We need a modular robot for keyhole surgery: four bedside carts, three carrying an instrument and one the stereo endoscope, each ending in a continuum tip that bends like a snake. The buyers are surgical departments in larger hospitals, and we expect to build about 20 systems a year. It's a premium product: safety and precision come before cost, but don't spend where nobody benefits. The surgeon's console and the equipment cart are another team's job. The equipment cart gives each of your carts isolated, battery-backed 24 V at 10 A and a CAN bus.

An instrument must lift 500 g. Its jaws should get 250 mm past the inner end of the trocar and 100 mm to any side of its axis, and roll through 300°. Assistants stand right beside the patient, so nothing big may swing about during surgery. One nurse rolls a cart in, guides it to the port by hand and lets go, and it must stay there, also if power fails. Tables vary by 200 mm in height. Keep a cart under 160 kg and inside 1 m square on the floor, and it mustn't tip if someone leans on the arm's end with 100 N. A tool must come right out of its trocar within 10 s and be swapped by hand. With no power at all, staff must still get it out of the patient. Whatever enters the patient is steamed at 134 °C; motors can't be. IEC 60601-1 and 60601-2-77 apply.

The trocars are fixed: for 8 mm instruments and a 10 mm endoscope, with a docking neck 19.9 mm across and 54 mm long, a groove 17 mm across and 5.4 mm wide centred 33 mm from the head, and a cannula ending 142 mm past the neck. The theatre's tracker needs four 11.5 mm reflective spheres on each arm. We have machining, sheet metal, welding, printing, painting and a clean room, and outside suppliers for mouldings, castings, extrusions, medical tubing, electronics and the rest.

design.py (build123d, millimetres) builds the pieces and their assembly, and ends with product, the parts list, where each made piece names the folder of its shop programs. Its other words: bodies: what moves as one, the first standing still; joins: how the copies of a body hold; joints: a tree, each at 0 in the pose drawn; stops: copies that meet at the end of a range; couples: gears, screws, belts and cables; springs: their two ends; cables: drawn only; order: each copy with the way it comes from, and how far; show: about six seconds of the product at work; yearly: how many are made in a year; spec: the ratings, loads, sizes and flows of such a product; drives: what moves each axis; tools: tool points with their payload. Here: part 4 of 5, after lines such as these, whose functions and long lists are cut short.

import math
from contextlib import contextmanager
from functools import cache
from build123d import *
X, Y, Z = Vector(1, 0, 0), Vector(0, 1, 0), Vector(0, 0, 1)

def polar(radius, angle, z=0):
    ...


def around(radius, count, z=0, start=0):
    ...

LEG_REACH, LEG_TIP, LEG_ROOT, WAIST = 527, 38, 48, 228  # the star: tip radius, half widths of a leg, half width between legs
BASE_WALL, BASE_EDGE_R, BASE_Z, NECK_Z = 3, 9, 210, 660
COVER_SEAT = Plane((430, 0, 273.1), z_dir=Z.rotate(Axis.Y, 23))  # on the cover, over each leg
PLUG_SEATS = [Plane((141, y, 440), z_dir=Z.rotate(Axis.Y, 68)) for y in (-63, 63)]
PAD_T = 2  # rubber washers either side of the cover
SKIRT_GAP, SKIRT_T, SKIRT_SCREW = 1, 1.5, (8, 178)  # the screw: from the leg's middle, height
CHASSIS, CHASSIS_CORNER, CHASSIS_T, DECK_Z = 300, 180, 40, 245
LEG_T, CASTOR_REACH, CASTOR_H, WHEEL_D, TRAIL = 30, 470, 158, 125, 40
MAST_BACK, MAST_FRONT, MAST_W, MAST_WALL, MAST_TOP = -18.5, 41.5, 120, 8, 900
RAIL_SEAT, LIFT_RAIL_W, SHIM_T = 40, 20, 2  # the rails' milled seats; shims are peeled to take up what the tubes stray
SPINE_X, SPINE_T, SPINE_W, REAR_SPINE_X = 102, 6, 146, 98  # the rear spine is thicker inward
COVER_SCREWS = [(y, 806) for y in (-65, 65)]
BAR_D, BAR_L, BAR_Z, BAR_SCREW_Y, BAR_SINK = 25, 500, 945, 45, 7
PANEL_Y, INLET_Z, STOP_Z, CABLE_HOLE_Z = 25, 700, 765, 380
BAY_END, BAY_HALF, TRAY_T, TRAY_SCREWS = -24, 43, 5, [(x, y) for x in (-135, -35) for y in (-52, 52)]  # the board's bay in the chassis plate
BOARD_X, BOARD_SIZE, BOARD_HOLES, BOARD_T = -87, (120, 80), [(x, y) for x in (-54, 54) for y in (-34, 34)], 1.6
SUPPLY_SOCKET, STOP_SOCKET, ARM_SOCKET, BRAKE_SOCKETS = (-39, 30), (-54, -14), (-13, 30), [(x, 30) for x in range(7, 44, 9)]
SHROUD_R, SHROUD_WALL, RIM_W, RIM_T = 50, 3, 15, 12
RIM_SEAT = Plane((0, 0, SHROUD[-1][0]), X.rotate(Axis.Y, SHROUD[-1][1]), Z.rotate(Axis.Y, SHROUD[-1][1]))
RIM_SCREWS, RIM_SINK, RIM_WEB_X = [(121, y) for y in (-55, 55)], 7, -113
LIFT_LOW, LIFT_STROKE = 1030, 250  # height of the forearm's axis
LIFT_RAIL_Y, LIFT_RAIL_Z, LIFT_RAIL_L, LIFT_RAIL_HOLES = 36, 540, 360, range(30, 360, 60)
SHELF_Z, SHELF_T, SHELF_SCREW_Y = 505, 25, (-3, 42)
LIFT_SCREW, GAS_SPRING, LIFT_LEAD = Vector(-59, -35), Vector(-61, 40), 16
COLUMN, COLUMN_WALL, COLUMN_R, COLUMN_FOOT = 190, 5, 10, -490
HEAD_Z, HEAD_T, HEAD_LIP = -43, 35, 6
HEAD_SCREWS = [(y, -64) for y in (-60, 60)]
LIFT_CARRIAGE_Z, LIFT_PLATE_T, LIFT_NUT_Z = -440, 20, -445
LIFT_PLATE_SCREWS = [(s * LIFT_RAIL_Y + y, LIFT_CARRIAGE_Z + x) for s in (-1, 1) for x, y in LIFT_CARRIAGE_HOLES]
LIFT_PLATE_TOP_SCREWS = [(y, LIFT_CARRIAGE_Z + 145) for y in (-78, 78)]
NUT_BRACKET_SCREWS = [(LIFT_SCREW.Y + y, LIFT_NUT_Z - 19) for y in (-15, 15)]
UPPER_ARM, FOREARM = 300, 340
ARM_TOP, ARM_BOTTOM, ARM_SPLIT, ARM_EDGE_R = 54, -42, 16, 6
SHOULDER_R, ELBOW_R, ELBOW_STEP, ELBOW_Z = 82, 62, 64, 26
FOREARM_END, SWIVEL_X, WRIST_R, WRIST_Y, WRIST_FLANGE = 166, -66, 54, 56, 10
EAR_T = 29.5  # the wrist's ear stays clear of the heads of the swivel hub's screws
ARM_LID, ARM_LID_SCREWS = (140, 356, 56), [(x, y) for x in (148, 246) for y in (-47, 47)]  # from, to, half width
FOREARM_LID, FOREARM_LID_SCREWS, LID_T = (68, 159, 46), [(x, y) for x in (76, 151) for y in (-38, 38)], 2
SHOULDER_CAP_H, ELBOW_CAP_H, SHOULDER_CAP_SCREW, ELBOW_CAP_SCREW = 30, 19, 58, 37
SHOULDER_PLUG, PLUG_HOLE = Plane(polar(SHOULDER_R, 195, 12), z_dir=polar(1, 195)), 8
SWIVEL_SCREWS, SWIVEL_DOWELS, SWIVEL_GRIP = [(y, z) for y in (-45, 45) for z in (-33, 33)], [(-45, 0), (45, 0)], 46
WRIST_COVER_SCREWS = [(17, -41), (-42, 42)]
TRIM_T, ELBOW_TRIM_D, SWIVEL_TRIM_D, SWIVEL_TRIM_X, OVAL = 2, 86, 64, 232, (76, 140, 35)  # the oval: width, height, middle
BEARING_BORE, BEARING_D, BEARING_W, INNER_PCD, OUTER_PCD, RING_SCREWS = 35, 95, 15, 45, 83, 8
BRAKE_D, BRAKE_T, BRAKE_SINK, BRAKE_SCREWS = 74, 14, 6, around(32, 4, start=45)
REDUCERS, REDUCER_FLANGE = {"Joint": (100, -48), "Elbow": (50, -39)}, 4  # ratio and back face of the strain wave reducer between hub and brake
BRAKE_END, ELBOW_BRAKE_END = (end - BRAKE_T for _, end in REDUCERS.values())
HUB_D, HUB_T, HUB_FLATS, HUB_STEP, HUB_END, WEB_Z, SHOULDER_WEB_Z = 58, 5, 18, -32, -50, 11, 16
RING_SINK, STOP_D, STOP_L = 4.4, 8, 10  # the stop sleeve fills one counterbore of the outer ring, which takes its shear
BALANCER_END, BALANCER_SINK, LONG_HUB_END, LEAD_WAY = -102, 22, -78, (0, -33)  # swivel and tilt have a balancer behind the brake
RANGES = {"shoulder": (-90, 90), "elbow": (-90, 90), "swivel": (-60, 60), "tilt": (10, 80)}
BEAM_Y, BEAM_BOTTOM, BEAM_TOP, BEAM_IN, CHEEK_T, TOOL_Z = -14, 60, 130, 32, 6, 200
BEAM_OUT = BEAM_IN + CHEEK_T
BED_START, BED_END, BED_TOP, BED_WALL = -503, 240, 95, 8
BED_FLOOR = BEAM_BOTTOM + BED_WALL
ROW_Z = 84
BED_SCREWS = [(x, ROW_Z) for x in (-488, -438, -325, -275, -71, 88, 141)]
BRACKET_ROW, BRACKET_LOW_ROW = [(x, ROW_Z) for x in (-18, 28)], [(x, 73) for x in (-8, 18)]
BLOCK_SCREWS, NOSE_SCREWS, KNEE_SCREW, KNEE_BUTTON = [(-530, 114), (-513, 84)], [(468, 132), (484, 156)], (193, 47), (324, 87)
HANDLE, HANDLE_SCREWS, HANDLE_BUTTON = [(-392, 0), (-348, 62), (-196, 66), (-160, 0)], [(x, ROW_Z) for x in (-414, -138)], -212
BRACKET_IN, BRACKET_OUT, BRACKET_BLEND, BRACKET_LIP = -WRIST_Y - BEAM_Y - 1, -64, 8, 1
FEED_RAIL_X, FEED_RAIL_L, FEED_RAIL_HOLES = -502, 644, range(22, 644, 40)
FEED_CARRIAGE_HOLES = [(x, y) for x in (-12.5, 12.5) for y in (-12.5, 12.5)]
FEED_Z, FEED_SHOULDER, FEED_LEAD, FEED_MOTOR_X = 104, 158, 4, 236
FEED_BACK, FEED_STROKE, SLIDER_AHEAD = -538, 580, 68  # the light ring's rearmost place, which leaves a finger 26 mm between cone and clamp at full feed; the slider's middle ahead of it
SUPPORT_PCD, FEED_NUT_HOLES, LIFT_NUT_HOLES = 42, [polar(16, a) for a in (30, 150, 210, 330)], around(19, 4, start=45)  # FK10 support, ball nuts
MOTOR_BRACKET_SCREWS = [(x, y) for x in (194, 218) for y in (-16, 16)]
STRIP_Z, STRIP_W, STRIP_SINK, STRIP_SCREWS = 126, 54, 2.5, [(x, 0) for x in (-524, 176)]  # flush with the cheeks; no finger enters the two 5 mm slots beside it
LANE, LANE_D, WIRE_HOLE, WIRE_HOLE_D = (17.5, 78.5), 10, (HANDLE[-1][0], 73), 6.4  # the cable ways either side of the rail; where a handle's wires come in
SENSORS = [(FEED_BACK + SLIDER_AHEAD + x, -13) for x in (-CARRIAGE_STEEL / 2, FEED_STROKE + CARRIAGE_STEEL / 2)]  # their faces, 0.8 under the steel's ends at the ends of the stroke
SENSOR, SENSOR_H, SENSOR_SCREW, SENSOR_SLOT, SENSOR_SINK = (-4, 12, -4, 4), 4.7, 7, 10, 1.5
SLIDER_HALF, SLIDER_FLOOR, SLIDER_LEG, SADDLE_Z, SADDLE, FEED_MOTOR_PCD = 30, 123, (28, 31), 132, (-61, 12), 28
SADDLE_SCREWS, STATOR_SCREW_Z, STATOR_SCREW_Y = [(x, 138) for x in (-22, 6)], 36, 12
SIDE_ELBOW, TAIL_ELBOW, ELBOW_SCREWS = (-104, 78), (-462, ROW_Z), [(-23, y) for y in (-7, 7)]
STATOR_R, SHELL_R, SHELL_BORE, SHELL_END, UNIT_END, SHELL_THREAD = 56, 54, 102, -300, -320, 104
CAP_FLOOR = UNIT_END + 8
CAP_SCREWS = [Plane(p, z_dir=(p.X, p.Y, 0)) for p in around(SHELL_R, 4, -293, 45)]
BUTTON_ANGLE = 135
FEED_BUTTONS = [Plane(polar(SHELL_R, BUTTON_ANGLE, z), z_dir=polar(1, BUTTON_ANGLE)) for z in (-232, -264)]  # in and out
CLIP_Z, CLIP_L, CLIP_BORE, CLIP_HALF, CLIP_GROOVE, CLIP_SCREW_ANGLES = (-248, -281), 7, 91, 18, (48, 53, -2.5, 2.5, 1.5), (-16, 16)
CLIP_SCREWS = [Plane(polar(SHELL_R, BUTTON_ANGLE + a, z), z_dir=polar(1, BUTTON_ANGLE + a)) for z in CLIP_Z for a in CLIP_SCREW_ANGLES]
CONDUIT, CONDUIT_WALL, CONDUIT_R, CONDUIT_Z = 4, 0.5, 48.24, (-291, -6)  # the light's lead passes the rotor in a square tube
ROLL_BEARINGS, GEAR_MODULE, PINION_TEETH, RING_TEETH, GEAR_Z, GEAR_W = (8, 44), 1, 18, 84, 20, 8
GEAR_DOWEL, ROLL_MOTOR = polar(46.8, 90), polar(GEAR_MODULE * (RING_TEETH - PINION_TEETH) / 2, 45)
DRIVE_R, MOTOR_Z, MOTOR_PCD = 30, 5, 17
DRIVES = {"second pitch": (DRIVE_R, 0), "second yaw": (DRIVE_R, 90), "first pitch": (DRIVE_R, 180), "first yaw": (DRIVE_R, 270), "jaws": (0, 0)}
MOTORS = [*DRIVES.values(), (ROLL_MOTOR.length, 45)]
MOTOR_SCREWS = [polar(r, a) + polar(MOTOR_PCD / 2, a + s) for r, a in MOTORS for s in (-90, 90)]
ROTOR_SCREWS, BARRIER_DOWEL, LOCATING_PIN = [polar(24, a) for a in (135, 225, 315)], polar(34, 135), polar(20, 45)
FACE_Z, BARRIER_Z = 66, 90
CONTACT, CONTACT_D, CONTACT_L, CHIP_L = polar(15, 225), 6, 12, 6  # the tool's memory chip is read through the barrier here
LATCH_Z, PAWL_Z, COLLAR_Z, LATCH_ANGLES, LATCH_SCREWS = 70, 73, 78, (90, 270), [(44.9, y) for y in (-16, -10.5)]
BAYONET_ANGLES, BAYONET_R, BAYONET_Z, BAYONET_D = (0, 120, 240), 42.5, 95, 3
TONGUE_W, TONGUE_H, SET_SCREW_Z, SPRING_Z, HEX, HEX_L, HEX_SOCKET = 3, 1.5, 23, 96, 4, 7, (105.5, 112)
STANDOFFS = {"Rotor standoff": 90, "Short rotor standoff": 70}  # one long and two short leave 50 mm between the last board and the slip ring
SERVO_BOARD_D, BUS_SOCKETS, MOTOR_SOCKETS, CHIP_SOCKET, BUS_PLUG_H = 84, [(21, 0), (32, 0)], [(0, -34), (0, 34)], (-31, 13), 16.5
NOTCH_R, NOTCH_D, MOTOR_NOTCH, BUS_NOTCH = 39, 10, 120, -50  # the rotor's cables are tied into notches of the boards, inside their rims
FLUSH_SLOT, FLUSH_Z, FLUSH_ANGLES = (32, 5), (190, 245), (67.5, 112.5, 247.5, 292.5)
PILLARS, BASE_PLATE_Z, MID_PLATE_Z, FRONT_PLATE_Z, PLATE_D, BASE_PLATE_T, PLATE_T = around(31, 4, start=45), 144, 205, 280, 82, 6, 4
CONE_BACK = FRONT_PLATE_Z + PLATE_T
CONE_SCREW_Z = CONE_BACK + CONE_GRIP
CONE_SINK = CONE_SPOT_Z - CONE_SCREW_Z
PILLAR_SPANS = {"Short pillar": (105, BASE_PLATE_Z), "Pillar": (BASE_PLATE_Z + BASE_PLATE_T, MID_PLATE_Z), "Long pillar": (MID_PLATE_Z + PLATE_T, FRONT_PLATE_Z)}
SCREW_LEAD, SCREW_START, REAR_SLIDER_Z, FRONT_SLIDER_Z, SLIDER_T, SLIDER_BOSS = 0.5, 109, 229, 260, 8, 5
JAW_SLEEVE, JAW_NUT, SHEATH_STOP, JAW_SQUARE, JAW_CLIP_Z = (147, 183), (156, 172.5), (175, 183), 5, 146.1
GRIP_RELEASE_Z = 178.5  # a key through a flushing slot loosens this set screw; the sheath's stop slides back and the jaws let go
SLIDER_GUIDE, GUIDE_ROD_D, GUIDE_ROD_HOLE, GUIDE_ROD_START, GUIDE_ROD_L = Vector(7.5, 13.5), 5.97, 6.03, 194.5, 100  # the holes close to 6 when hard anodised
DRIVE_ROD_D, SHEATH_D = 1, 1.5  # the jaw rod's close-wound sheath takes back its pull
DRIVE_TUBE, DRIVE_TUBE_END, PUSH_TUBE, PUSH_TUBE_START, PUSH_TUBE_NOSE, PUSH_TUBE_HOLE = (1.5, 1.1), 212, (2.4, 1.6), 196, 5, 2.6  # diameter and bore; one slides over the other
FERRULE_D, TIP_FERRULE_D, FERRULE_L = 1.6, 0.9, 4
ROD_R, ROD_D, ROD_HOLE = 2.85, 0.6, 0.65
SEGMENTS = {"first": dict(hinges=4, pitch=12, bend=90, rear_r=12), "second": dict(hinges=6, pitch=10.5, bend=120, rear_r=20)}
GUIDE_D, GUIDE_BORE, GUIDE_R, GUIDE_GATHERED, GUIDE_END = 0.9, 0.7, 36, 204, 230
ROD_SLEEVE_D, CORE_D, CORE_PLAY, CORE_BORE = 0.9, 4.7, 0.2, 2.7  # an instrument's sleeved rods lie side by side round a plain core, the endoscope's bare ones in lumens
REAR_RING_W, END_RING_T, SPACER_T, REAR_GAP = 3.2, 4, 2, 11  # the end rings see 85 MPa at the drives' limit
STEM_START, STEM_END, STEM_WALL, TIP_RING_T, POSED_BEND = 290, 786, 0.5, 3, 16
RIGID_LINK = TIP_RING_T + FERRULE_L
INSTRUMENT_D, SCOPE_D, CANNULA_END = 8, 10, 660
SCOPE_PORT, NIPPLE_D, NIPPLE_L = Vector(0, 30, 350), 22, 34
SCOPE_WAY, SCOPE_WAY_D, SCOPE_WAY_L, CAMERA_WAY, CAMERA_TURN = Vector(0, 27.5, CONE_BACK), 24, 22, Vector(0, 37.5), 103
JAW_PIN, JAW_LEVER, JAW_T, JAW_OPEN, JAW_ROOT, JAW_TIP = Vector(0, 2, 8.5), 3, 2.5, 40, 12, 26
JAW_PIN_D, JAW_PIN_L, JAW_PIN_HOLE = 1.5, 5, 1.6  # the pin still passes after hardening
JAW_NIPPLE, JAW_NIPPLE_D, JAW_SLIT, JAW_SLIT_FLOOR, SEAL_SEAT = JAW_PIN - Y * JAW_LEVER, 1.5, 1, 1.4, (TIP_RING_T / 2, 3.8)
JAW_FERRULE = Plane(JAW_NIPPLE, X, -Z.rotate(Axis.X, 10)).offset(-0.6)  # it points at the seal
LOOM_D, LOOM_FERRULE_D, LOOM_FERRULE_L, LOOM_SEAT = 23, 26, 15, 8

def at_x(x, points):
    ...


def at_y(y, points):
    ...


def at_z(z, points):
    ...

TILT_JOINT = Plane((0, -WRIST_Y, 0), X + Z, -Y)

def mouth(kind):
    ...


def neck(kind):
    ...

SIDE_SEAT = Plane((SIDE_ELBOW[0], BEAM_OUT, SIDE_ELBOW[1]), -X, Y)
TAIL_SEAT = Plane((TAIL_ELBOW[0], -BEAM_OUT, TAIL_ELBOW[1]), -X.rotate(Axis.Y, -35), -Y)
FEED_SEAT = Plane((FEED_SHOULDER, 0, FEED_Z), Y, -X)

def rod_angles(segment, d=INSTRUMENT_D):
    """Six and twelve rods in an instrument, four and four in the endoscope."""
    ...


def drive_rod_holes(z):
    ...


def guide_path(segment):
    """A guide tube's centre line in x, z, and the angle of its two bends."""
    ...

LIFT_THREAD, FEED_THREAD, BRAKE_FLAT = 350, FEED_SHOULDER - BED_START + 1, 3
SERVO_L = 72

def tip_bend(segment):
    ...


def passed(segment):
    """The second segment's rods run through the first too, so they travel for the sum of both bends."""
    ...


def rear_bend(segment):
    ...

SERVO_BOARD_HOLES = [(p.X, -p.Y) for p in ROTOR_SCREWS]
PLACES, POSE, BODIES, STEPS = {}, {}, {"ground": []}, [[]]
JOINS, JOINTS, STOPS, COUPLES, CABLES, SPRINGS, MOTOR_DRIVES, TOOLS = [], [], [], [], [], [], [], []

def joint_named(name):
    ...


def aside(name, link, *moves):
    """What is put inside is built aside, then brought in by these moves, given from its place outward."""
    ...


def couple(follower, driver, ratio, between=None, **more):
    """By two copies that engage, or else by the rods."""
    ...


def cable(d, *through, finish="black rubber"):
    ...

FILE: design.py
def build_column(k, cart, base):
    """Chassis, lift and covers; gives the lift."""
    raised = cart["height"] - LIFT_LOW
    lift = (base * Pos(RAIL_SEAT, 0, LIFT_LOW + LIFT_CARRIAGE_Z)).joint(f"{k} lift", "slide", Z, raised, (0, LIFT_STROKE)) * Pos(-RAIL_SEAT, 0, -LIFT_CARRIAGE_Z)
    legs, back = [base * Rot(0, 0, a) for a in range(45, 360, 90)], base * Rot(0, 0, 180)
    plate = base.put("Chassis plate")
    for leg in legs:
        leg.put("Leg", X, weld=plate)
    for link, piece in ((base, "Front spine"), (back, "Rear spine"), (base, "Mast")):
        mast = link.put(piece, Z, weld=plate)
    (base * Plane((MAST_BACK, 0, CABLE_HOLE_Z), z_dir=-X)).put("Grommet", Z, 70, snap=mast)
    for leg, swivel in zip(legs, cart["castors"]):
        fork = base * Pos(base.plane.to_local_coords(Vector(leg.point(CASTOR_REACH, 0, 0)))) * Rot(0, 0, swivel)
        axle = fork * Plane((TRAIL, 0, WHEEL_D / 2), z_dir=Y)
        fork.step([fork.has("Castor fork"), axle.has("Castor wheels"), *((axle * Pos(0, 0, z)).has("Castor tyre") for z in (-27, 27))], -Z, 30)

    support = base * Pos(LIFT_SCREW + Z * (SHELF_Z + 10))
    spindle, under = support.joint(f"{k} lift screw", "hinge", Z), Pos(0, 0, -10 - SHELF_T)
    with aside(f"{k} balance", base, Z * 560):
        base.put("Shelf")
        support.unit("Support housing", spindle, "Support sleeve", Z)
        support.screws(4, 16, around(SUPPORT_PCD / 2, 4, -4, 45), Z)
        lift.put("Nut bracket", Z)
        screw, nut = spindle.unit("Lift screw", lift * Pos(LIFT_SCREW + Z * LIFT_NUT_Z), "Lift nut", Z, 300)
        lift.screws(5, 20, [LIFT_SCREW + p + Z * (LIFT_NUT_Z + 10) for p in LIFT_NUT_HOLES], Z)
        brake = (support * under).unit("Lift brake", spindle * under, "Lift brake disc", -Z)
        (support * under).screws(4, 40, around(33, 3, -32, 90), -Z)
        gas = (base * Pos(GAS_SPRING + Z * SHELF_Z)).unit("Gas spring rod", lift * Pos(GAS_SPRING + Z * (HEAD_Z - HEAD_T)), "Gas spring tube", Z)
    couple(spindle, lift, -360 / LIFT_LEAD, [screw, nut], unit=True)
    joint_named(lift.body)["holds_by"] = joint_named(spindle.body)["holds_by"] = brake
    STOPS.extend({"joint": lift.body, "at": at - raised, "between": gas} for at in (0, LIFT_STROKE))
    base.screws(8, 25, [(MAST_BACK + MAST_WALL, y, SHELF_Z - SHELF_T / 2) for y in SHELF_SCREW_Y], X)
    STEPS[-1][-1]["travel"] += MAST_FRONT - MAST_BACK
    for y in SHELF_SCREW_Y:
        (base * Plane((-REAR_SPINE_X, y, SHELF_Z - SHELF_T / 2), Z, X)).put("Peel shim", X, 30)
    base.screws(6, 25, [(-SPINE_X - SPINE_T, y, SHELF_Z - SHELF_T / 2) for y in SHELF_SCREW_Y], -X)
    for s in (-1, 1):
        rail = base * Plane((RAIL_SEAT, s * LIFT_RAIL_Y, LIFT_RAIL_Z), Z, X)
        _, carriage = rail.unit("Lift rail", lift * Plane((RAIL_SEAT, s * LIFT_RAIL_Y, LIFT_CARRIAGE_Z), Z, X), "Lift carriage", X, 400)
        rail.screws(5, 16, [(x, 0, 9) for x in LIFT_RAIL_HOLES], Z)
        STEPS[-1][-1]["aside"] = {carriage: rail.way(X * LIFT_RAIL_L)}  # on its transport arbor
    lift.put("Lift plate", Z, 420)
    lift.put("Inner column", Z, 480)
    lift.screws(5, 30, at_x(COLUMN / 2, LIFT_PLATE_SCREWS), X)
    lift.screws(5, 12, at_x(COLUMN / 2, LIFT_PLATE_TOP_SCREWS), X, "ISO7380")
    for spot in at_x(COLUMN_WALL - COLUMN / 2, NUT_BRACKET_SCREWS):  # peeled to the gap with the lift at its lowest, where the screw centres the nut
        (lift * Plane(spot, Z, X)).put("Peel shim", -X)
    lift.screws(5, 16, at_x(-COLUMN / 2, NUT_BRACKET_SCREWS), -X, "ISO7380")
    with aside(f"{k} head", lift, Z * 40):
        head = lift.put("Column head")
        JOINS.extend([shim, head, "glue"] for shim in lift.several("Peel shim", at_x(COLUMN_WALL + SHIM_T - COLUMN / 2, HEAD_SCREWS), -X))
    lift.screws(8, 25, [GAS_SPRING + Z * (HEAD_Z - 22)], Z)
    for length, points, way in ((12, at_x(COLUMN / 2, HEAD_SCREWS), X), (12, at_y(COLUMN / 2, HEAD_SCREWS), Y), (16, at_x(-COLUMN / 2, HEAD_SCREWS), -X)):
        lift.screws(5, length, points, way, "ISO7380")

    panel = back * Plane((SPINE_X + SPINE_T, 0, 0), Y, X)
    board = base * Pos(BOARD_X, 0, DECK_Z - CHASSIS_T + 10)
    with aside(f"{k} tray", base, Z * -60):
        base.put("Board tray")
        board.several("Board standoff", at_z(-10, BOARD_HOLES), Z)
        board.put("Brake board", Z)
        board.screws(3, 8, at_z(BOARD_T, BOARD_HOLES), Z)
    base.screws(4, 12, at_z(DECK_Z - CHASSIS_T - TRAY_T, TRAY_SCREWS), -Z, "ISO7380")
    for leg in legs:
        (leg * COVER_SEAT.offset(-BASE_WALL - PAD_T)).put("Rubber washer", Z)
    cover = base.put("Base cover", Z, 950)
    for seat in PLUG_SEATS:
        (base * seat).put("Blind plug", Z, 12, snap=cover)
    for leg in legs:
        (leg * COVER_SEAT).put("Rubber washer", Z)
        (leg * COVER_SEAT).screws(4, 16, [(0, 0, PAD_T)], Z, "ISO7380")
        (leg * Rot(0, 0, 45)).put("Skirt", X, 200)
    for leg in legs:
        leg.screws(4, 8, [(LEG_REACH + SKIRT_GAP + SKIRT_T, s * SKIRT_SCREW[0], SKIRT_SCREW[1]) for s in (-1, 1)], X, "ISO7380")
    (panel * Pos(-PANEL_Y, INLET_Z)).put("Inlet", Z)
    (panel * Pos(-PANEL_Y, STOP_Z)).put("Stop button", Z)
    rim = base * RIM_SEAT.offset(0.1)
    for s, piece, edge in ((1, "Front shroud", "Front rim"), (-1, "Rear shroud", "Rim")):
        with aside(f"{k} {piece.lower()}", base, X * s * 200):
            shroud = base.put(piece)
            rim.put(edge, Z, glue=shroud)
            if s > 0:
                rim.screws(3.5, 13, at_z(RIM_T - RIM_SINK, RIM_SCREWS), Z, "TAPPING")
        base.screws(4, 12, at_x(s * (SPINE_X + SPINE_T + 6), COVER_SCREWS), X * s, "ISO7380")
    bar = panel * Plane((0, BAR_Z, BAR_D / 2), Z, X)
    bar.put("Push bar", Z, BAR_L)
    panel.screws(6, 25, [(s * BAR_SCREW_Y, BAR_Z, BAR_D - BAR_SINK) for s in (-1, 1)], Z)

    # Every lead bows over the board, so that the tray comes down still plugged in. A loop in the mast pays out the lift's stroke.
    cable(6, panel.via((-PANEL_Y, INLET_Z - 20, 3.5), -Y), panel.via((-PANEL_Y, 430, 3.5), -Y), panel.via((65, 335, 32), -Y), board.via((*SUPPLY_SOCKET, 35), -Z), board.via((*SUPPLY_SOCKET, 12), -Z))
    cable(3, panel.via((-PANEL_Y - 20, STOP_Z, 3), -X), panel.via((-62, INLET_Z, 3), -Y), panel.via((-62, 430, 3), -Y), panel.via((-130, 335, 32), -Y),
          board.via((STOP_SOCKET[0] - 2, STOP_SOCKET[1], 35), -Z), board.via((*STOP_SOCKET, 9), -Z))
    cable(3, board.via((*BRAKE_SOCKETS[-1], 9), Z), board.via((*BRAKE_SOCKETS[-1], 35), Z), base.via((-50, 105, 335), Z), (support * under).via((-20, 10, -37), Z))
    loop = DECK_Z + 14 + raised / 2
    risers = [[board.via((*socket, 10), X + Z * 2), base.via((-65 - 2 * y, -55 + x, 315), Z), *(base.via((MAST_BACK + step, -x, CABLE_HOLE_Z + y), X) for step in (-6, MAST_WALL + 3)),
               base.via((14 + y, -24 - x, loop + 26), -Z), base.via((14 + y, 2, loop - x), Y), base.via((14 + y, 28 + x, loop + 26), Z), base.via((5 + y, x, MAST_TOP - 20), Z)]
              for socket, (x, y) in zip([ARM_SOCKET, *BRAKE_SOCKETS], ((0, 3), (-5, -1), (-2, -5), (2, -5), (5, -1)))]
    return lift, risers


def braked_joint(name, seat, value):
    """Reducer, bearing, hub, brake and balancer in the seat's frame; gives the moving link in that frame."""
    kind = name.split()[1]
    limits, balanced, size, axis = RANGES[kind], kind in ("swivel", "tilt"), "Elbow" if kind == "elbow" else "Joint", -Z if kind == "tilt" else Z
    link = (seat * Rot(0, 0, sum(limits) / 2)).joint(name, "hinge", axis, value, limits)
    ratio, end = REDUCERS[size]
    shaft, back = seat.joint(f"{name} brake", "hinge", axis), Pos(0, 0, end)
    with aside(f"{name} set", seat, Z * 120):
        seat.step([seat.has(f"{size} reducer"), cup := link.has(f"{size} flexspline"), generator := shaft.has(f"{size} wave generator")])
        seat.unit("Joint outer ring", link, "Joint inner ring", Z)
        link.put("Long hub" if balanced else "Joint hub", Z, 90, glue=cup)
        joint_named(name)["holds_by"] = joint_named(shaft.body)["holds_by"] = (seat * back).unit("Joint brake", shaft * back, "Joint brake discs", -Z)
        if balanced:
            seat.unit("Balancer", link, "Balancer arbor", -Z)
            seat.screws(4, 40, at_z(BALANCER_END + BALANCER_SINK, BRAKE_SCREWS), -Z)
        else:
            seat.screws(4, 16, at_z(end - BRAKE_T + BRAKE_SINK, BRAKE_SCREWS), -Z)
    couple(shaft, link, -ratio, [generator, cup], unit=True)
    first, *others = around(OUTER_PCD / 2, RING_SCREWS, -RING_SINK)
    seat.screws(4, 25, others, Z)
    link.stop, = seat.several("Stop sleeve", [first], Z)
    seat.screws(4, 35, [first + Z * STOP_L], Z, "ISO7380")
    return link


def bolt_on(hub, arm, web=WEB_Z):
    hub.screws(4, web + 9, around(INNER_PCD / 2, RING_SCREWS, web), Z)
    STOPS.extend({"joint": hub.body, "at": at, "between": [arm, hub.stop]} for at in joint_named(hub.body)["range"])


def build_arm(k, cart, lift, risers):
    """Shoulder, elbow, swivel and tilt; gives the beam, its bracket, the shoulder's loom fitting and the forearm."""
    q = dict(zip(RANGES, cart["angles"]))
    seats = [lift * Pos(0, 0, HEAD_Z)]
    hub = braked_joint(f"{k} shoulder", seats[0], q["shoulder"])
    upper = hub * Pos(0, 0, -HEAD_Z)
    bolt_on(hub, arm := upper.put("Upper arm", Z), SHOULDER_WEB_Z)
    (upper * SHOULDER_PLUG).put("Drum plug", Z, 12, press=arm)
    seats.append(upper * Pos(UPPER_ARM, 0, ELBOW_Z))
    hub = braked_joint(f"{k} elbow", seats[1], q["elbow"])
    fore = hub * Pos(0, 0, -ELBOW_Z)
    bolt_on(hub, forearm := fore.put("Forearm", Z))
    JOINS.extend([pin, forearm, "press"] for pin in fore.several("Dowel 5x16", at_x(FOREARM_END - 8, SWIVEL_DOWELS), X))
    housing = fore.put("Swivel housing", X)
    fore.screws(6, 60, at_x(FOREARM_END + SWIVEL_GRIP, SWIVEL_SCREWS), X)
    seats.append(fore * Plane.YZ.offset(FOREARM + SWIVEL_X))
    hub = braked_joint(f"{k} swivel", seats[2], q["swivel"])
    wrist = hub * Plane.YZ.offset(SWIVEL_X).location.inverse()
    bolt_on(hub, wrist.put("Wrist", X))
    seats.append(wrist * TILT_JOINT)
    hub = braked_joint(f"{k} tilt", seats[3], q["tilt"])
    beam = (wrist * Rot(0, q["tilt"], 0) * Pos(0, BEAM_Y, 0)).of(hub)
    bolt_on(hub, bracket := beam.put("Tilt bracket", -Y))
    wrist.put("Wrist cover", Y, 90)
    wrist.screws(3, 12, at_y(EAR_T - WRIST_Y + 6, WRIST_COVER_SCREWS), Y)
    for link, piece, screws in ((upper, "Upper arm lid", ARM_LID_SCREWS), (fore, "Forearm lid", FOREARM_LID_SCREWS)):
        link.put(piece, -Z, 10)
        link.screws(3, 8, at_z(ARM_BOTTOM, screws), -Z, "ISO7380")
    cap = upper * Pos(0, 0, ARM_TOP)
    cap.put("Shoulder cap", Z)
    cap.screws(4, 12, around(SHOULDER_CAP_SCREW, 2, 4, 90), Z, "ISO7380")
    elbow = cap * Pos(0, 0, SHOULDER_CAP_H) * Rot(0, 0, 90)
    elbow.put("Shoulder fitting", Z)
    elbow.screws(3.5, 13, at_z(5, ELBOW_SCREWS), Z, "TAPPING")
    cap = fore * Pos(0, 0, ARM_TOP)
    capped = cap.put("Elbow cap", Z)
    cap.screws(4, 12, around(ELBOW_CAP_SCREW, 2, 4, 90), Z, "ISO7380")
    (cap * Pos(0, 0, ELBOW_CAP_H - TRIM_T)).put("Elbow trim", Z, glue=capped)  # the trims sit on tape that peels off to bare the screws
    (cap * Pos(SWIVEL_TRIM_X, 0, -1)).put("Swivel trim", Z, glue=housing)

    main, *leads = risers
    cable(7, *main, seats[0].via((-3, 0, BRAKE_END), Z), upper.via((-3, 0, 0), Z), *through_fitting(elbow, "shoulder"))
    cable(3, *leads[0], seats[0].via((15, 20, BRAKE_END), Z))
    for n, (lead, y) in enumerate(zip(leads[1:], (3.2, 0, -3.2)), 1):
        way = [*lead, seats[0].via((3.5, y, BRAKE_END), Z), upper.via((3.5, y, -20), Z), upper.via((60, y, 25), X), upper.via((215, y, -33), X)]
        if n > 1:
            way += [upper.via((UPPER_ARM - 14, y, -35), X), seats[1].via((0, y, -48), Z), fore.via((0, y, 30), Z), fore.via((14, y, 44.5), X), fore.via((80, y, 43), X)]
        if n == 1:
            cable(3, *way, seats[n].via((-17, y, ELBOW_BRAKE_END), X + Z))
        elif n == 2:
            cable(3, *way, fore.via((FOREARM_END - 26, *LEAD_WAY), X), seats[n].via((*LEAD_WAY, BRAKE_END), Z))
        else:
            cable(3, *way, fore.via((FOREARM_END - 26, 0, 0), X), *(wrist.via((x, 0, 0), X) for x in (SWIVEL_X, -BRAKE_D / 2)))
    return beam, bracket, elbow, fore


def through_fitting(elbow, kind):
    return [(elbow * plane).via((0, 0, 0), Z) for plane in (Plane.XY, neck(kind), mouth(kind).offset(-LOOM_SEAT))]


def build_beam(k, cart, beam, bracket):
    """The feed axis; gives its slider."""
    slider = (beam * Pos(FEED_BACK + SLIDER_AHEAD, 0, FEED_Z)).joint(f"{k} feed", "slide", X, cart["feed"], (0, FEED_STROKE)) * Pos(0, 0, -FEED_Z)
    support, rail = beam * FEED_SEAT, beam * Pos(FEED_RAIL_X, 0, BED_FLOOR)
    spindle, motor = support.joint(f"{k} feed screw", "hinge", -Z), beam * Plane((FEED_MOTOR_X, 0, FEED_Z), Y, -X)
    with aside(f"{k} beam", beam, Z * 120):
        bed = beam.put("Beam bed")
        beam.step([(beam * Pos(x, y, BED_FLOOR - SENSOR_SINK)).has("Limit sensor") for x, y in SENSORS], Z)
        beam.screws(3, 10, [(x + SENSOR_SCREW, y, BEAM_BOTTOM) for x, y in SENSORS], -Z, "ISO7380")
        _, carriage = rail.unit("Feed rail", slider * Pos(0, 0, BED_FLOOR), "Feed carriage", Z)
        rail.screws(3, 12, [(x, 0, 5.5) for x in FEED_RAIL_HOLES], Z)
        STEPS[-1][-1]["aside"] = {carriage: rail.way(X * FEED_RAIL_L)}
        slider.put("Feed slider", Z)
        slider.screws(3, 8, at_z(BED_FLOOR + 21, FEED_CARRIAGE_HOLES), Z)
        screw, nut = spindle.unit("Feed screw", slider * Plane((SLIDER_HALF, 0, FEED_Z), Y, X), "Feed nut", -Z, 780)
        slider.screws(4, 16, [(SLIDER_HALF + 10, p.X, FEED_Z + p.Y) for p in FEED_NUT_HOLES], X)
        with aside(f"{k} feed drive", beam, X * 100):
            beam.put("Motor bracket")
            drive = motor.unit("Feed motor", motor.of(spindle), "Feed motor shaft", -Z)
            motor.screws(3, 12, around(FEED_MOTOR_PCD / 2, 2, 6), Z)  # these and the coupling go in through the support's empty seat
            STEPS[-1][-1]["travel"] += FEED_MOTOR_X - FEED_SHOULDER
            coupling = (beam * Plane((FEED_SHOULDER + 39, 0, FEED_Z), Y, X)).of(spindle).put("Feed coupling", -Z, 70)
            support.unit("Support housing", spindle, "Support sleeve", Z)
            support.screws(4, 16, around(SUPPORT_PCD / 2, 4, -4, 45), Z)
        beam.screws(4, 12, at_z(BED_FLOOR + 5, MOTOR_BRACKET_SCREWS), Z)
        far = Pos(0, 0, FEED_THREAD)
        _, inner = (support * far).unit("Ball bearing outer", spindle * far, "Ball bearing inner", Z)  # floats in the tail block
        beam.put("Tail block", -X)
        beam.put("Slot strip", Z)
        beam.screws(4, 6, at_z(BEAM_TOP - STRIP_SINK, STRIP_SCREWS), Z, "ISO7380")
        beam.put("Knee cover", Y, 80)
        beam.put("Nose block", X)
        for s, piece in ((1, "Left cheek"), (-1, "Right cheek")):
            plate = beam.put(piece, Y * s)
            (beam * (SIDE_SEAT if s > 0 else TAIL_SEAT)).put("Beam grommet", Z, snap=bed)
            (beam * Plane(at_y(s * BEAM_OUT, [WIRE_HOLE])[0], z_dir=Y * s)).put("Handle grommet", Z, snap=bed)
            beam.screws(4, 10, at_y(s * (BEAM_OUT - 2.5), BED_SCREWS + BLOCK_SCREWS + NOSE_SCREWS + (BRACKET_ROW if s > 0 else [])), Y * s, "ISO7380")
            beam.screws(3.5, 13, at_y(s * (BEAM_OUT - 2.5), [KNEE_SCREW]), Y * s, "TAPPING")
            if s > 0:
                (beam * Plane(at_y(BEAM_OUT, NOSE_SCREWS)[1], z_dir=Y)).put("Screw cap", Z, glue=plate)
            (beam * Plane(at_y(s * BEAM_OUT, [KNEE_BUTTON])[0], z_dir=Y * s)).put("Release button", Z)
            grip = beam * Pos(0, s * BEAM_OUT, ROW_Z) * Rot(90 - 90 * s, 0, 0)
            handle = grip.put("Handle", Y)
            grip.screws(4, 20, [(x, 6, 0) for x, _ in HANDLE_SCREWS], Y)
            (grip * Plane((HANDLE_BUTTON, HANDLE[2][1] + 10, 0), z_dir=Y)).put("Handle button", Z, glue=handle)
        for seat, piece in ((SIDE_SEAT, "Side fitting"), (TAIL_SEAT, "Tail fitting")):
            (beam * seat).put(piece, Z)
            (beam * seat).screws(4, 10, at_z(5, ELBOW_SCREWS), Z, "ISO7380")
    beam.screws(6, 30, at_y(BRACKET_OUT + 10, BRACKET_ROW + BRACKET_LOW_ROW), -Y)
    beam.put("Tilt trim", -Y, glue=bracket)
    JOINS.extend([[coupling, screw, "clamp"], [coupling, drive[1], "clamp"], [inner, screw, "press"]])
    couple(spindle, slider, -360 / FEED_LEAD, [screw, nut], unit=True)
    MOTOR_DRIVES.append({"joint": slider.body, "by": drive, "rated": 280, "peak": 560, "speed": 70, "brake": True})

    def through_wall(x, z, s):
        """From outside on side s into the lane, and forward."""
        return [((x - 4, s * BEAM_OUT, z), (0, -s, 0)), ((x, s * 24, z - 1.5), (0.9, -s, -0.3)), ((x + 18, s * 20, 78), X)]

    def to_motor(y, z, pin=0):
        return [beam.via((FEED_SHOULDER, y, z), X), beam.via((BED_END + 5, y, z), X), beam.via((300, y / 2, 68), X), motor.via((y / 5, 18, pin - 92), -Y)]

    for s, seat, kind, entry in ((1, SIDE_SEAT, "side", SIDE_ELBOW), (-1, TAIL_SEAT, "tail", TAIL_ELBOW)):  # up the left lane to the feed motor, and back down the right
        fitting_way = [[body, p, [-c for c in v]] for body, p, v in through_fitting(beam * seat, kind)[:0:-1]]
        cable(5, *fitting_way, *(beam.via(*p) for p in through_wall(*entry, s)), *to_motor(s * 19.3, 80))
    for (x, y), z in zip(SENSORS, (76.5, 75.2)):
        lead = [beam.via((x + SENSOR[1], y, BED_FLOOR + 1.5), X), *([beam.via((along, -18.5, BED_FLOOR + 1), X) for along in (x + 35, 120)] if x < 0 else [])]
        cable(1.5, *lead, beam.via((FEED_SHOULDER + 9, -17.5, z), X), beam.via((FEED_SHOULDER + 30, -21, 76.5), X), *to_motor(-21, 76.5)[1:])
    (x2, y2), (x3, _) = HANDLE[2:]
    for s in (1, -1):
        grip, leg = beam * Pos(0, s * BEAM_OUT, ROW_Z) * Rot(90 - 90 * s, 0, 0), Vector(x3 - x2 + 2, -y2)
        for core in (-0.5, 0.5):
            through = [((x3 + core, s * (BEAM_OUT + 3), ROW_Z - 6), -Z), *(((x3 + core, s * y, WIRE_HOLE[1]), -Y * s) for y in (BEAM_OUT, 22.5)),
                       *(((x, s * y, 72 + core), X) for x, y in ((x3 + 6, 19), (120, 22)))]
            cable(1, grip.via((HANDLE_BUTTON + 6, y2, 2.4 * core), X), *(grip.via(Vector(x2 - 2, y2, core) + leg * t, leg) for t in (0.04, 0.93)), *(beam.via(*p) for p in through),
                  *to_motor(s * 20.3, 76 + core, 16 * core))
        cable(3, beam.via((KNEE_BUTTON[0], s * (BEAM_OUT - 12), KNEE_BUTTON[1]), -Y * s), motor.via((s * 6, 17, -92), -Y))
    return slider


def build_motor_unit(k, cart, slider):
    """Stator, rotor and barrier; gives stator, rotor, the five drive shafts and the lock ring."""
    stator = slider * Plane((-SLIDER_AHEAD, 0, TOOL_Z), Y, X)
    rotor = stator.joint(f"{k} roll", "hinge", Z, cart["roll"], (-180, 180))
    seats = [rotor * Rot(0, 0, angle) * Pos(r, 0, 0) for r, angle in MOTORS]
    shafts = {name: seat.joint(f"{k} {name}", "hinge", Z) for name, seat in zip(DRIVES, seats)}
    shafts["roll pinion"] = seats[-1].joint(f"{k} roll pinion", "hinge", Z, -cart["roll"] * RING_TEETH / PINION_TEETH)
    face, latches = Pos(0, 0, MOTOR_Z), []
    with aside(f"{k} motor unit", stator, Y * 120):
        housing = stator.put("Stator")
        (stator * Pos(GEAR_DOWEL + Z * GEAR_Z)).put("Dowel 3x24", -Z, 60, press=housing)
        ring = stator.put("Ring gear", -Z, 60)
        (stator * Pos(0, 0, GEAR_Z - 2)).put("Wave spring", -Z, 60)
        with aside(f"{k} rotor", rotor, Z * -100):
            rotor.put("Motor plate")
            motors = {name: (seat * face).unit("Servomotor", shaft * face, "Servomotor shaft", -Z) for seat, (name, shaft) in zip(seats, shafts.items())}
            rotor.screws(2.5, 8, at_z(10, MOTOR_SCREWS), Z)
            (stator * Pos(0, 0, ROLL_BEARINGS[0])).unit("Roll outer ring", rotor * Pos(0, 0, ROLL_BEARINGS[0]), "Roll inner ring", Z)
            pinion_shaft = shafts.pop("roll pinion")
            pinion = pinion_shaft.put("Roll pinion", Z, glue=motors["roll pinion"][1])
            for shaft in reversed(shafts.values()):
                shaft.put("Motor coupling", Z)
                shaft.several("Set screw", [(4.5, 0, SET_SCREW_Z)], X, 8)
            board, boards, (long, short) = rotor * face * Rot(180, 0, 0) * Pos(0, 0, -BOARD_T), [], STANDOFFS
            for piece in (long, short, short):
                board.several(piece, at_z(BOARD_T, SERVO_BOARD_HOLES), Z)
                boards.append(board := board * Pos(0, 0, BOARD_T + STANDOFFS[piece]))
                board.put("Servo board", Z)
            boards[-1].screws(4, 8, at_z(BOARD_T, SERVO_BOARD_HOLES), Z, "ISO7380")
        (stator * Pos(0, 0, ROLL_BEARINGS[1])).unit("Roll outer ring", rotor * Pos(0, 0, ROLL_BEARINGS[1]), "Roll inner ring", Z)
        face_plate = rotor.put("Face plate", Z, 70)
        rotor.screws(4, 25, at_z(36.5, ROTOR_SCREWS), Z)  # they press the wave spring, which sets the two bearings against each other
        (rotor * Pos(BARRIER_DOWEL + Z * (FACE_Z - 9))).put("Dowel 5x16", Z, press=face_plate)
        (rotor * Pos(CONTACT)).put("Tool probe", Z, glue=face_plate)
        for angle in LATCH_ANGLES:
            latches.append((rotor * Rot(0, 0, angle)).put("Barrier latch", Z))
            (rotor * Rot(0, 0, angle)).screws(2.5, 8, at_z(PAWL_Z, LATCH_SCREWS), Z)
        slider.put("Saddle", -Z)
        slider.screws(5, 16, [(STATOR_SCREW_Z - SLIDER_AHEAD, s * STATOR_SCREW_Y, SADDLE_Z + 6) for s in (-1, 1)], -Z)
        stator.put("Led strip", -Z, 300, glue=housing)
        (stator * Pos(0, -CONDUIT_R, 0)).put("Lead conduit", -Z, 300, glue=housing)  # with the light's lead in it; the shell screws on round it
        stator.put("Light ring", -Z, 300)
        stator.put("Motor shell", -Z, 300)  # screwed on bare, to its mark, with threadlocker; buttons and clips follow through its wall and its mouth
        for seat in FEED_BUTTONS:
            (stator * seat).put("Feed button", Z)
        for z in CLIP_Z:
            clip = stator * Rot(0, 0, BUTTON_ANGLE) * Pos(0, 0, z)
            STEPS[-1].append({"put": [clip.has("Lead clip")], "path": [clip.way(X * -10), clip.way(Z * -70)]})
        for seat in CLIP_SCREWS:
            (stator * seat).screws(3, 8, [(0, 0, 0)], Z, "ISO7380")
        with aside(f"{k} motor cap", stator, Z * -60):
            stator.put("Motor cap")
            stator.unit("Slip ring", rotor, "Slip ring rotor", Z)  # its rotor is turned by its own leads
            stator.put("Loom plug", -Z)
        for seat in CAP_SCREWS:  # the cap's leads are plugged in at the shell's mouth before it is pushed on
            (stator * seat).screws(3, 8, [(0, 0, 0)], Z, "ISO7380")
        with aside(f"{k} barrier", rotor, Z * 40):
            barrier = rotor.put("Barrier plate")
            (rotor * Pos(LOCATING_PIN + Z * (BARRIER_Z - 8))).put("Locating pin", Z, press=barrier)
            (rotor * Pos(CONTACT)).put("Feed-through", Z, press=barrier)  # its probe meets the tool's chip only as the lock ring draws the tool home
            rotor.step([shaft.has("Barrier coupling") for shaft in shafts.values()], -Z)
            rotor.put("Barrier cover", -Z, weld=barrier)  # by ultrasound
            lock = rotor.put("Lock ring", -Z, 70)
        JOINS.extend([barrier, latch, "snap"] for latch in latches)
    for s in (-1, 1):
        slider.screws(4, 12, at_y(s * SLIDER_LEG[1], SADDLE_SCREWS), Y * s)
    couple(pinion_shaft, rotor, -RING_TEETH / PINION_TEETH, [pinion, ring])
    MOTOR_DRIVES.append({"joint": rotor.body, "by": motors["roll pinion"], "rated": 1.1, "peak": 1.75, "speed": 180})
    MOTOR_DRIVES.extend({"joint": shaft.body, "by": motors[name], "rated": 0.25, "peak": 0.4, "speed": 2400} for name, shaft in shafts.items())

    # All that rolls stays inside the boards' radius of 42; the fixed leads lie outside 45, and cross to the middle on the cap's floor
    inlet, onward = at_z(BOARD_T + BUS_PLUG_H, BUS_SOCKETS)
    cable(5, rotor.via((0, 0, -280), Z), boards[-1].via(inlet, -Z))
    for source, board in zip(boards[1:], boards):  # supply and bus go on from board to board
        cable(5, source.via(onward, Z), source.via((onward + polar(NOTCH_R, BUS_NOTCH, onward.Z)) / 2 + Z * 15.5, polar(NOTCH_R, BUS_NOTCH, onward.Z) - onward),
              *(source.via(polar(NOTCH_R, BUS_NOTCH, z), -Z) for z in (onward.Z, -4)), board.via(inlet, -Z))
    for n, (board, lane) in enumerate(zip(boards, around(1.9, 3, start=300)[::-1])):  # two motors with their encoders on each board
        for seat, (x, y) in zip((seats[(1, 5, 0)[n]], seats[(3, 2, 4)[n]]), MOTOR_SOCKETS):
            notch = (lane + X * (NOTCH_R - 1)).rotate(Axis.Z, math.copysign(MOTOR_NOTCH, y))
            cable(3, seat.via((0, 6, MOTOR_Z - SERVO_L), -Z), boards[0].via(notch - Z * 2, Z), board.via(notch + Z * 10, Z), board.via((x, y, 10), -Z))
    cable(2, *(rotor.via(CONTACT + Z * z, -Z) for z in (FACE_Z - CONTACT_L, -40)), rotor.via(polar(16, 250, MOTOR_Z - SERVO_L - 2), -Z),
          *(boards[0].via(polar(NOTCH_R + 1.9, MOTOR_NOTCH, z), Z) for z in (-2, 10)), boards[0].via((*CHIP_SOCKET, 10), -Z))
    light = [stator.via((0, -52, 0), Y), *(stator.via((0, -CONDUIT_R, z), -Z) for z in CONDUIT_Z[::-1])]
    buttons = [stator.via(polar(r, BUTTON_ANGLE, z), -Z) for r, z in (*((49, seat.origin.Z) for seat in FEED_BUTTONS), (49.2, CLIP_Z[-1] - 2), (44.9, -290))]
    for angle, start in ((-90, light), (BUTTON_ANGLE, buttons)):
        cable(2, *start, stator.via(polar(44.8, angle, SHELL_END - 1), -Z), *(stator.via(polar(r, angle, CAP_FLOOR + 1.2), polar(-1, angle)) for r in (34, 11)))
    return stator, rotor, shafts, lock


def build_trocar(k, beam, named):
    port = beam * Plane((0, 0, TOOL_Z), Y, X)
    with aside(f"{k} trocar", port, Z * 440):
        beam.put("Trocar clamp")
        port.step([port.has(named("Trocar head")), port.has(named("Cannula"))], Z, 60)

def build_tool(k, cart, beam, stator, rotor, shafts, lock):
    """Transmission, rear segments, stem and tip."""
    scope, turn = cart["tool"] == SCOPE_D, SCREW_LEAD / 360
    named = lambda piece: "Scope " + piece.lower() if scope else piece
    pillars = lambda piece: rotor.several(piece, at_z(PILLAR_SPANS[piece][0], PILLARS), Z)
    pull = ROD_R * math.pi / 180  # rod travel for a degree of bend
    used = {name: rod_angles(name, cart["tool"]) for name in SEGMENTS}
    most = {name: sum(SEGMENTS[other]["bend"] for other in passed(name)) for name in SEGMENTS}
    if scope:
        del shafts["jaws"]
    rear, sliders, guided = {}, {}, {}
    with aside(f"{k} tool", stator, Z * 40, X * 150):
        base = rotor.put("Tool base plate")
        for name, word in (("first", "Inner"), ("second", "Outer")):
            s, bend = SEGMENTS[name], rear_bend(name) * cart["bent"]
            limit, r = most[name] * ROD_R / s["rear_r"], s["rear_r"]
            middle = rotor * Pos(0, 0, BASE_PLATE_Z - REAR_GAP - SPACER_T / 2)
            ahead = middle.several("Spacer spring", around(r, 2, SPACER_T / 2 + REAR_GAP), -Z)
            spacer = middle.joint(f"{k} {name} rear pitch", "hinge", X, bend, (-limit, limit), flexes=ahead[0])
            spacer.put(f"{word} spacer ring", -Z)
            behind = spacer.several("Spacer spring", around(r, 2, -SPACER_T / 2, 90), -Z)
            end = spacer.joint(f"{k} {name} rear yaw", "hinge", Y, 0, (-limit, limit), flexes=behind[0]) * Pos(0, 0, -REAR_GAP - (SPACER_T + END_RING_T) / 2)
            ring = end.put(f"{word} rear ring", -Z)
            for piece, angles in (("Rod ferrule", range(0, 360, 90)), ("Tip ferrule", used[name])):
                JOINS.extend([ferrule, ring, "weld"] for ferrule in end.several(piece, [polar(r, a, END_RING_T / 2) for a in angles], -Z, 6))
            for pair, front_link, z, back_link, start in ((ahead, middle, SPACER_T / 2 + REAR_GAP, spacer, 0), (behind, spacer, -SPACER_T / 2, end, 90)):
                SPRINGS.extend({"copy": spring, "from": [front_link.body, front_link.point(p)], "to": [back_link.body, front_link.point(p - Z * REAR_GAP)]} for spring, p in zip(pair, around(r, 2, z, start)))
            rear[name] = {"pitch": spacer, "yaw": end}
        if not scope:
            with aside(f"{k} jaw screw", rotor, Z * 70):
                jaw_screw = shafts["jaws"].put("Jaw screw")
                (shafts["jaws"] * Pos(0, 0, JAW_CLIP_Z + 0.025)).put("Jaw screw clip", -X, 10)
                stroke = JAW_LEVER * math.radians(JAW_OPEN)
                guide, middle = rotor * Rot(0, 0, FLUSH_ANGLES[0]), Pos(0, 0, sum(JAW_NUT) / 2)
                jaw_slide = (guide * middle).joint(f"{k} jaw nut", "slide", Z, 0, (0, stroke)) * middle.inverse()
                couple(jaw_slide, shafts["jaws"], -turn, [nut := jaw_slide.put("Jaw nut", Z), jaw_screw])
                (jaw_slide * Pos(0, 0, JAW_NUT[1] - FERRULE_L)).put("Tip ferrule", Z, 6, solder=nut)
            guide.put("Jaw sleeve", Z, glue=base)
            guide.put("Sheath stop", Z, 12)
            guide.several("Set screw", [(JAW_SQUARE / 2 + 3, 0, GRIP_RELEASE_Z)], X, 8)
            # To grip, the nut draws back 5 mm more and stretches the rod: 90 N of pull, 23 N in the middle of the jaws; the range ends at shut jaws
            joint_named(shafts["jaws"].body)["range"] = [-round(stroke / turn), 0]
        tubes = [(rotor * Rot(0, 0, a)).put(f"{word} guide tube", Z, 10) for name, word in (("first", "Inner"), ("second", "Outer")) for a in used[name]]
        JOINS.extend([each, base, "solder"] for each in tubes + rotor.several("Drive tube", drive_rod_holes(0), Z, 70))
        with aside(f"{k} tool back", rotor, Z * -70):
            rear_plate = rotor.put("Tool rear plate")
            (rotor * Pos(CONTACT)).put("Tool chip", -Z, glue=rear_plate)
            rotor.step([shaft.has("Tool coupling") for shaft in shafts.values()], Z)
            rotor.step([(shaft * Pos(0, 0, SPRING_Z)).has("Coupling spring") for shaft in shafts.values()], Z)
            pillars("Short pillar")
        pillars("Pillar")
        middle_plate = rotor.put("Tool middle plate", Z)
        pillars("Long pillar")
        twins = {name: shaft.put("Twin screw", Z, 190) for name, shaft in shafts.items() if name != "jaws"}
        for word, z, hand in (("Rear", REAR_SLIDER_Z, 1), ("Front", FRONT_SLIDER_Z, -1)):
            for name, screw in twins.items():
                segment, plane = name.split()
                s, sense = SEGMENTS[segment], 1 if segment == "second" else -1
                moved = sense * rear_bend(segment) * s["rear_r"] * math.pi / 180 * cart["bent"] * (plane == "pitch")
                stroke, guide = most[segment] * pull, Pos(SLIDER_GUIDE.X, hand * SLIDER_GUIDE.Y, 0)
                link = (rotor * Rot(0, 0, DRIVES[name][1]) * Pos(0, 0, z) * guide).joint(f"{k} {name} {word.lower()} slider", "slide", Z, hand * moved, (-stroke, stroke)) * guide.inverse()
                nut = (link * Rot(90 - 90 * hand, 0, 0)).put(f"{word} slider", Z * hand, 70)
                couple(link, shafts[name], -hand * turn, [nut, screw], **({"left": True} if hand < 0 else {}))
                seat = link * Pos(0, hand * s["rear_r"], 0)
                pusher = seat.put(f"{word} push tube", Z, 100, solder=nut)
                (seat * Pos(0, 0, SLIDER_T / 2 + PUSH_TUBE_NOSE - FERRULE_L)).put("Rod ferrule", Z, 6, crimp=pusher)
                sliders[name, hand], guided[nut] = seat, link * guide * Pos(0, 0, GUIDE_ROD_START - z)
                if hand > 0:
                    posed = sense * tip_bend(segment) * cart["bent"] * (plane == "pitch")
                    joint_named(shafts[name].body)["range"] = [round((posed + v) * pull / turn, 1) for v in (-s["bend"], s["bend"])]
                    couple(rear[segment][plane], link, sense * math.degrees(1 / s["rear_r"]))
        front_plate = rotor.put("Tool front plate", Z)
        for nut, link in guided.items():  # retaining compound fixes each in its slider; then guide rods and screws get PFPE grease, which bears flushing and steam
            link.put("Guide rod", Z, GUIDE_ROD_L, glue=nut)
        for name in twins:
            (shafts[name] * Pos(0, 0, CONE_BACK + 0.1) * Rot(0, 0, 180)).put("Twin screw clip", -X, 10)
        holder = rotor.put(named("Stem holder"), Z, 80, glue=front_plate)
        bush = rotor.put("Guide bush" if scope else "Stem core", Z, 110)
        JOINS.extend([[holder, middle_plate, "glue"], *([each, other, "glue"] for each in tubes for other in (holder, bush))])
        if scope:  # the rods go in first; cores, rings and skins are threaded on them, which sets them in line
            rotor.put("Holder core", Z, 90)
            rotor.put("Scope stem core", Z)
        link, rings, ends = rotor * Pos(0, 0, STEM_END), [], {}
        with aside(f"{k} stem", rotor, Z * (STEM_END - STEM_START)):  # the first ring is laser-welded in before the stem is coated; the rods, cut long, are led through it one by one
            pipe = rotor.put(named("Stem"))
            last = link.put(named("Tip ring"), Z, 10, weld=pipe)
        JOINS.append([pipe, holder, "glue"])
        with aside(f"{k} housing", rotor, Z * 720):  # the sleeve is bonded to the cone with a slot in line with the grip's set screw; its rear end slides on the rear plate
            cone = rotor.put("Scope cone" if scope else "Tool cone")
            rotor.put("Tool sleeve", -Z, glue=cone)
        rotor.screws(3, 16, at_z(CONE_SCREW_Z, PILLARS), Z)  # tightened to 0.2 N m
        STEPS[-1][-1]["travel"] += CONE_SINK + 20
        if scope:
            (rotor * Pos(SCOPE_PORT)).put("Cable nipple", Z, 100, glue=cone)
        if cart["bent"]:  # the trocar passes over a straight tip only
            build_trocar(k, beam, named)
        # A hose's braid takes the tip's torque; under the bonded rubber, its ends are laser-welded to the segment's end rings
        for name, s in SEGMENTS.items():
            rings.append(link)
            half, each = Pos(0, 0, s["pitch"] / 2), 2 * s["bend"] / s["hinges"]
            for n in range(s["hinges"]):
                plane = ("pitch", "yaw")[n % 2]
                bend = math.copysign(POSED_BEND, tip_bend(name)) * cart["bent"] * (plane == "pitch")
                piece = f"{'Long' if name == 'first' else 'Short'} {'scope ' * scope}{'bent ' * bool(bend)}skin"
                skin = (link * Rot(0, 0, 180 * (bend < 0))).put(piece, Z, 10, glue=last)
                JOINS.extend([[skin, pipe, "glue"]] * (n == 0))
                link = (link * half).joint(f"{k} {name} {plane} {n // 2 + 1}", "hinge", (X, Y)[n % 2], bend, (-each, each), flexes=skin) * half
                if n + 1 < s["hinges"]:
                    last = link.put(named("Tip ring"), Z, 10, glue=skin)
                couple(link, rear[name][plane], s["rear_r"] / ROD_R * 2 / s["hinges"])  # the second segment's ratio is that with the first held still
                rings.append(link)
            # A segment's rods end in ferrules that are shut in between two rings, bedded in epoxy against end play.
            # Both rings are laser-welded into the rigid link, and this is painted; only then is the hose blown over it and bonded
            ends[name] = [*rings, link * Pos(0, 0, TIP_RING_T / 2 + FERRULE_L)]
            with aside(f"{k} {name} end", link, Z * 10):
                last = link.put(named("Tip ring"), glue=skin)
                for a in used[name]:
                    (link * Pos(polar(ROD_R, a, TIP_RING_T / 2))).put("Tip ferrule", Z, 6, glue=last)
                pipe = link.put(named("Rigid link"), Z, 10, weld=last, glue=skin)
                link = link * Pos(0, 0, RIGID_LINK)
                last = link.put(named("Tip ring"), Z, 10, weld=pipe)
        rings.append(link)
        if scope:
            tip = link.put("Camera head", Z, 10)
        else:
            with aside(f"{k} jaw", link, Z * 10):
                tip = link.put("Fixed jaw")
                link.put("Stem seal", -Z, 10, press=tip)
        JOINS.extend([tip, other, "glue"] for other in (last, pipe))
        centre = [rotor.via((0, 0, STEM_START + 10), Z), *(ring.via((0, 0, -1), Z) for ring in rings)]
        if not scope:
            jaw = (link * Pos(JAW_PIN)).joint(f"{k} jaw", "hinge", -X, 0, (0, JAW_OPEN)) * Pos(-JAW_PIN)
            couple(jaw, jaw_slide, math.degrees(1 / JAW_LEVER))
            with aside(f"{k} moving jaw", jaw, Y * 10):
                jaw.put("Moving jaw")
                nipple = jaw.put("Jaw nipple", X, 5)
                (jaw * JAW_FERRULE).put("Tip ferrule", Z, 6, weld=nipple)  # by laser, through the slit
            (link * Plane(JAW_PIN - X * JAW_PIN_L / 2, z_dir=X)).put("Jaw pin", Z, 12, weld=tip)  # a laser spot at each end
            cable(ROD_D, jaw_slide.via((0, 0, JAW_NUT[1] - FERRULE_L), Z), *centre, jaw.via(JAW_NIPPLE, -JAW_FERRULE.z_dir), finish="steel")
            cable(SHEATH_D, rotor.via((0, 0, SHEATH_STOP[1] - 4), Z), *centre, finish="steel")  # soldered into its stop, welded into the last ring
        else:
            cable(2.5, rotor.via(SCOPE_PORT, -Z), rotor.via(SCOPE_PORT - Z * NIPPLE_L, -Z), *(rotor.via(CAMERA_WAY + Z * z, -Z) for z in (CONE_BACK, MID_PLATE_Z)),
                  rotor.via(polar(32, CAMERA_TURN, 176), -Z), rotor.via(polar(16, CAMERA_TURN, 160), polar(-1, CAMERA_TURN)), rotor.via((0, 0, 176), Z), *centre, link.via((0, 0, 2), Z))
            cable(7, rotor.via(SCOPE_PORT, Z), beam.via((450, 55, 225), (1, 0.4, -0.3)), beam.via((530, 100, 110), (0.4, 0, -1)))  # runs on to the equipment cart
        if not cart["bent"]:
            build_trocar(k, beam, named)
    for a in BAYONET_ANGLES:  # pressed in over the first tool; from then on, a twentieth of a turn of the ring frees or locks a tool
        (rotor * Plane(polar(BAYONET_R, a, BAYONET_Z), z_dir=polar(1, a))).put("Bayonet pin", Z, 10, press=lock)
    TOOLS.append({"on": tip, "at": link.point(0, 0, 20), "payload_kg": 0 if scope else 0.5})
    # The nitinol rods push and pull. Each has a pull-tested steel ferrule crimped on either end; only a ferrule's empty end is welded, never the nitinol.
    # Through the stem, an instrument's rods carry steel sleeves, crimped at both ends, in which they stretch less than a quarter as much.
    # With the tip straight and the drives held, the jaws give 8 mm at 1 N across them and 38 mm at 4.9 N. The rods bend, so they are listed as cables
    for name, s in SEGMENTS.items():
        behind = [rear[name][plane] for plane in ("yaw", "pitch")]
        path, slant = guide_path(name)
        for a in used[name]:
            cable(ROD_D, *(ring.via(polar(s["rear_r"], a), Z) for ring in behind),
                  *(rotor.via(polar(r, a, z), polar(-math.tan(math.radians(slant)) * (n == 2), a, 1)) for n, (r, z) in enumerate(path)),
                  *(ring.via(polar(ROD_R, a), Z) for ring in ends[name]), finish="steel")
            if not scope:
                room = most[name] * pull + 1
                cable(ROD_SLEEVE_D, *(rotor.via(polar(ROD_R, a, z), Z) for z in (GUIDE_END + room, STEM_END - TIP_RING_T / 2 - room)), finish="steel")
        for plane, hand in ((p, h) for p in ("pitch", "yaw") for h in (1, -1)):
            at = polar(s["rear_r"], DRIVES[f"{name} {plane}"][1] + 90 * hand)
            cable(DRIVE_ROD_D, *(ring.via(at, Z) for ring in behind), rotor.via(at + Z * BASE_PLATE_Z, Z), rotor.via(at + Z * MID_PLATE_Z, Z),
                  sliders[f"{name} {plane}", hand].via((0, 0, SLIDER_T / 2 + PUSH_TUBE_NOSE), Z), finish="steel")
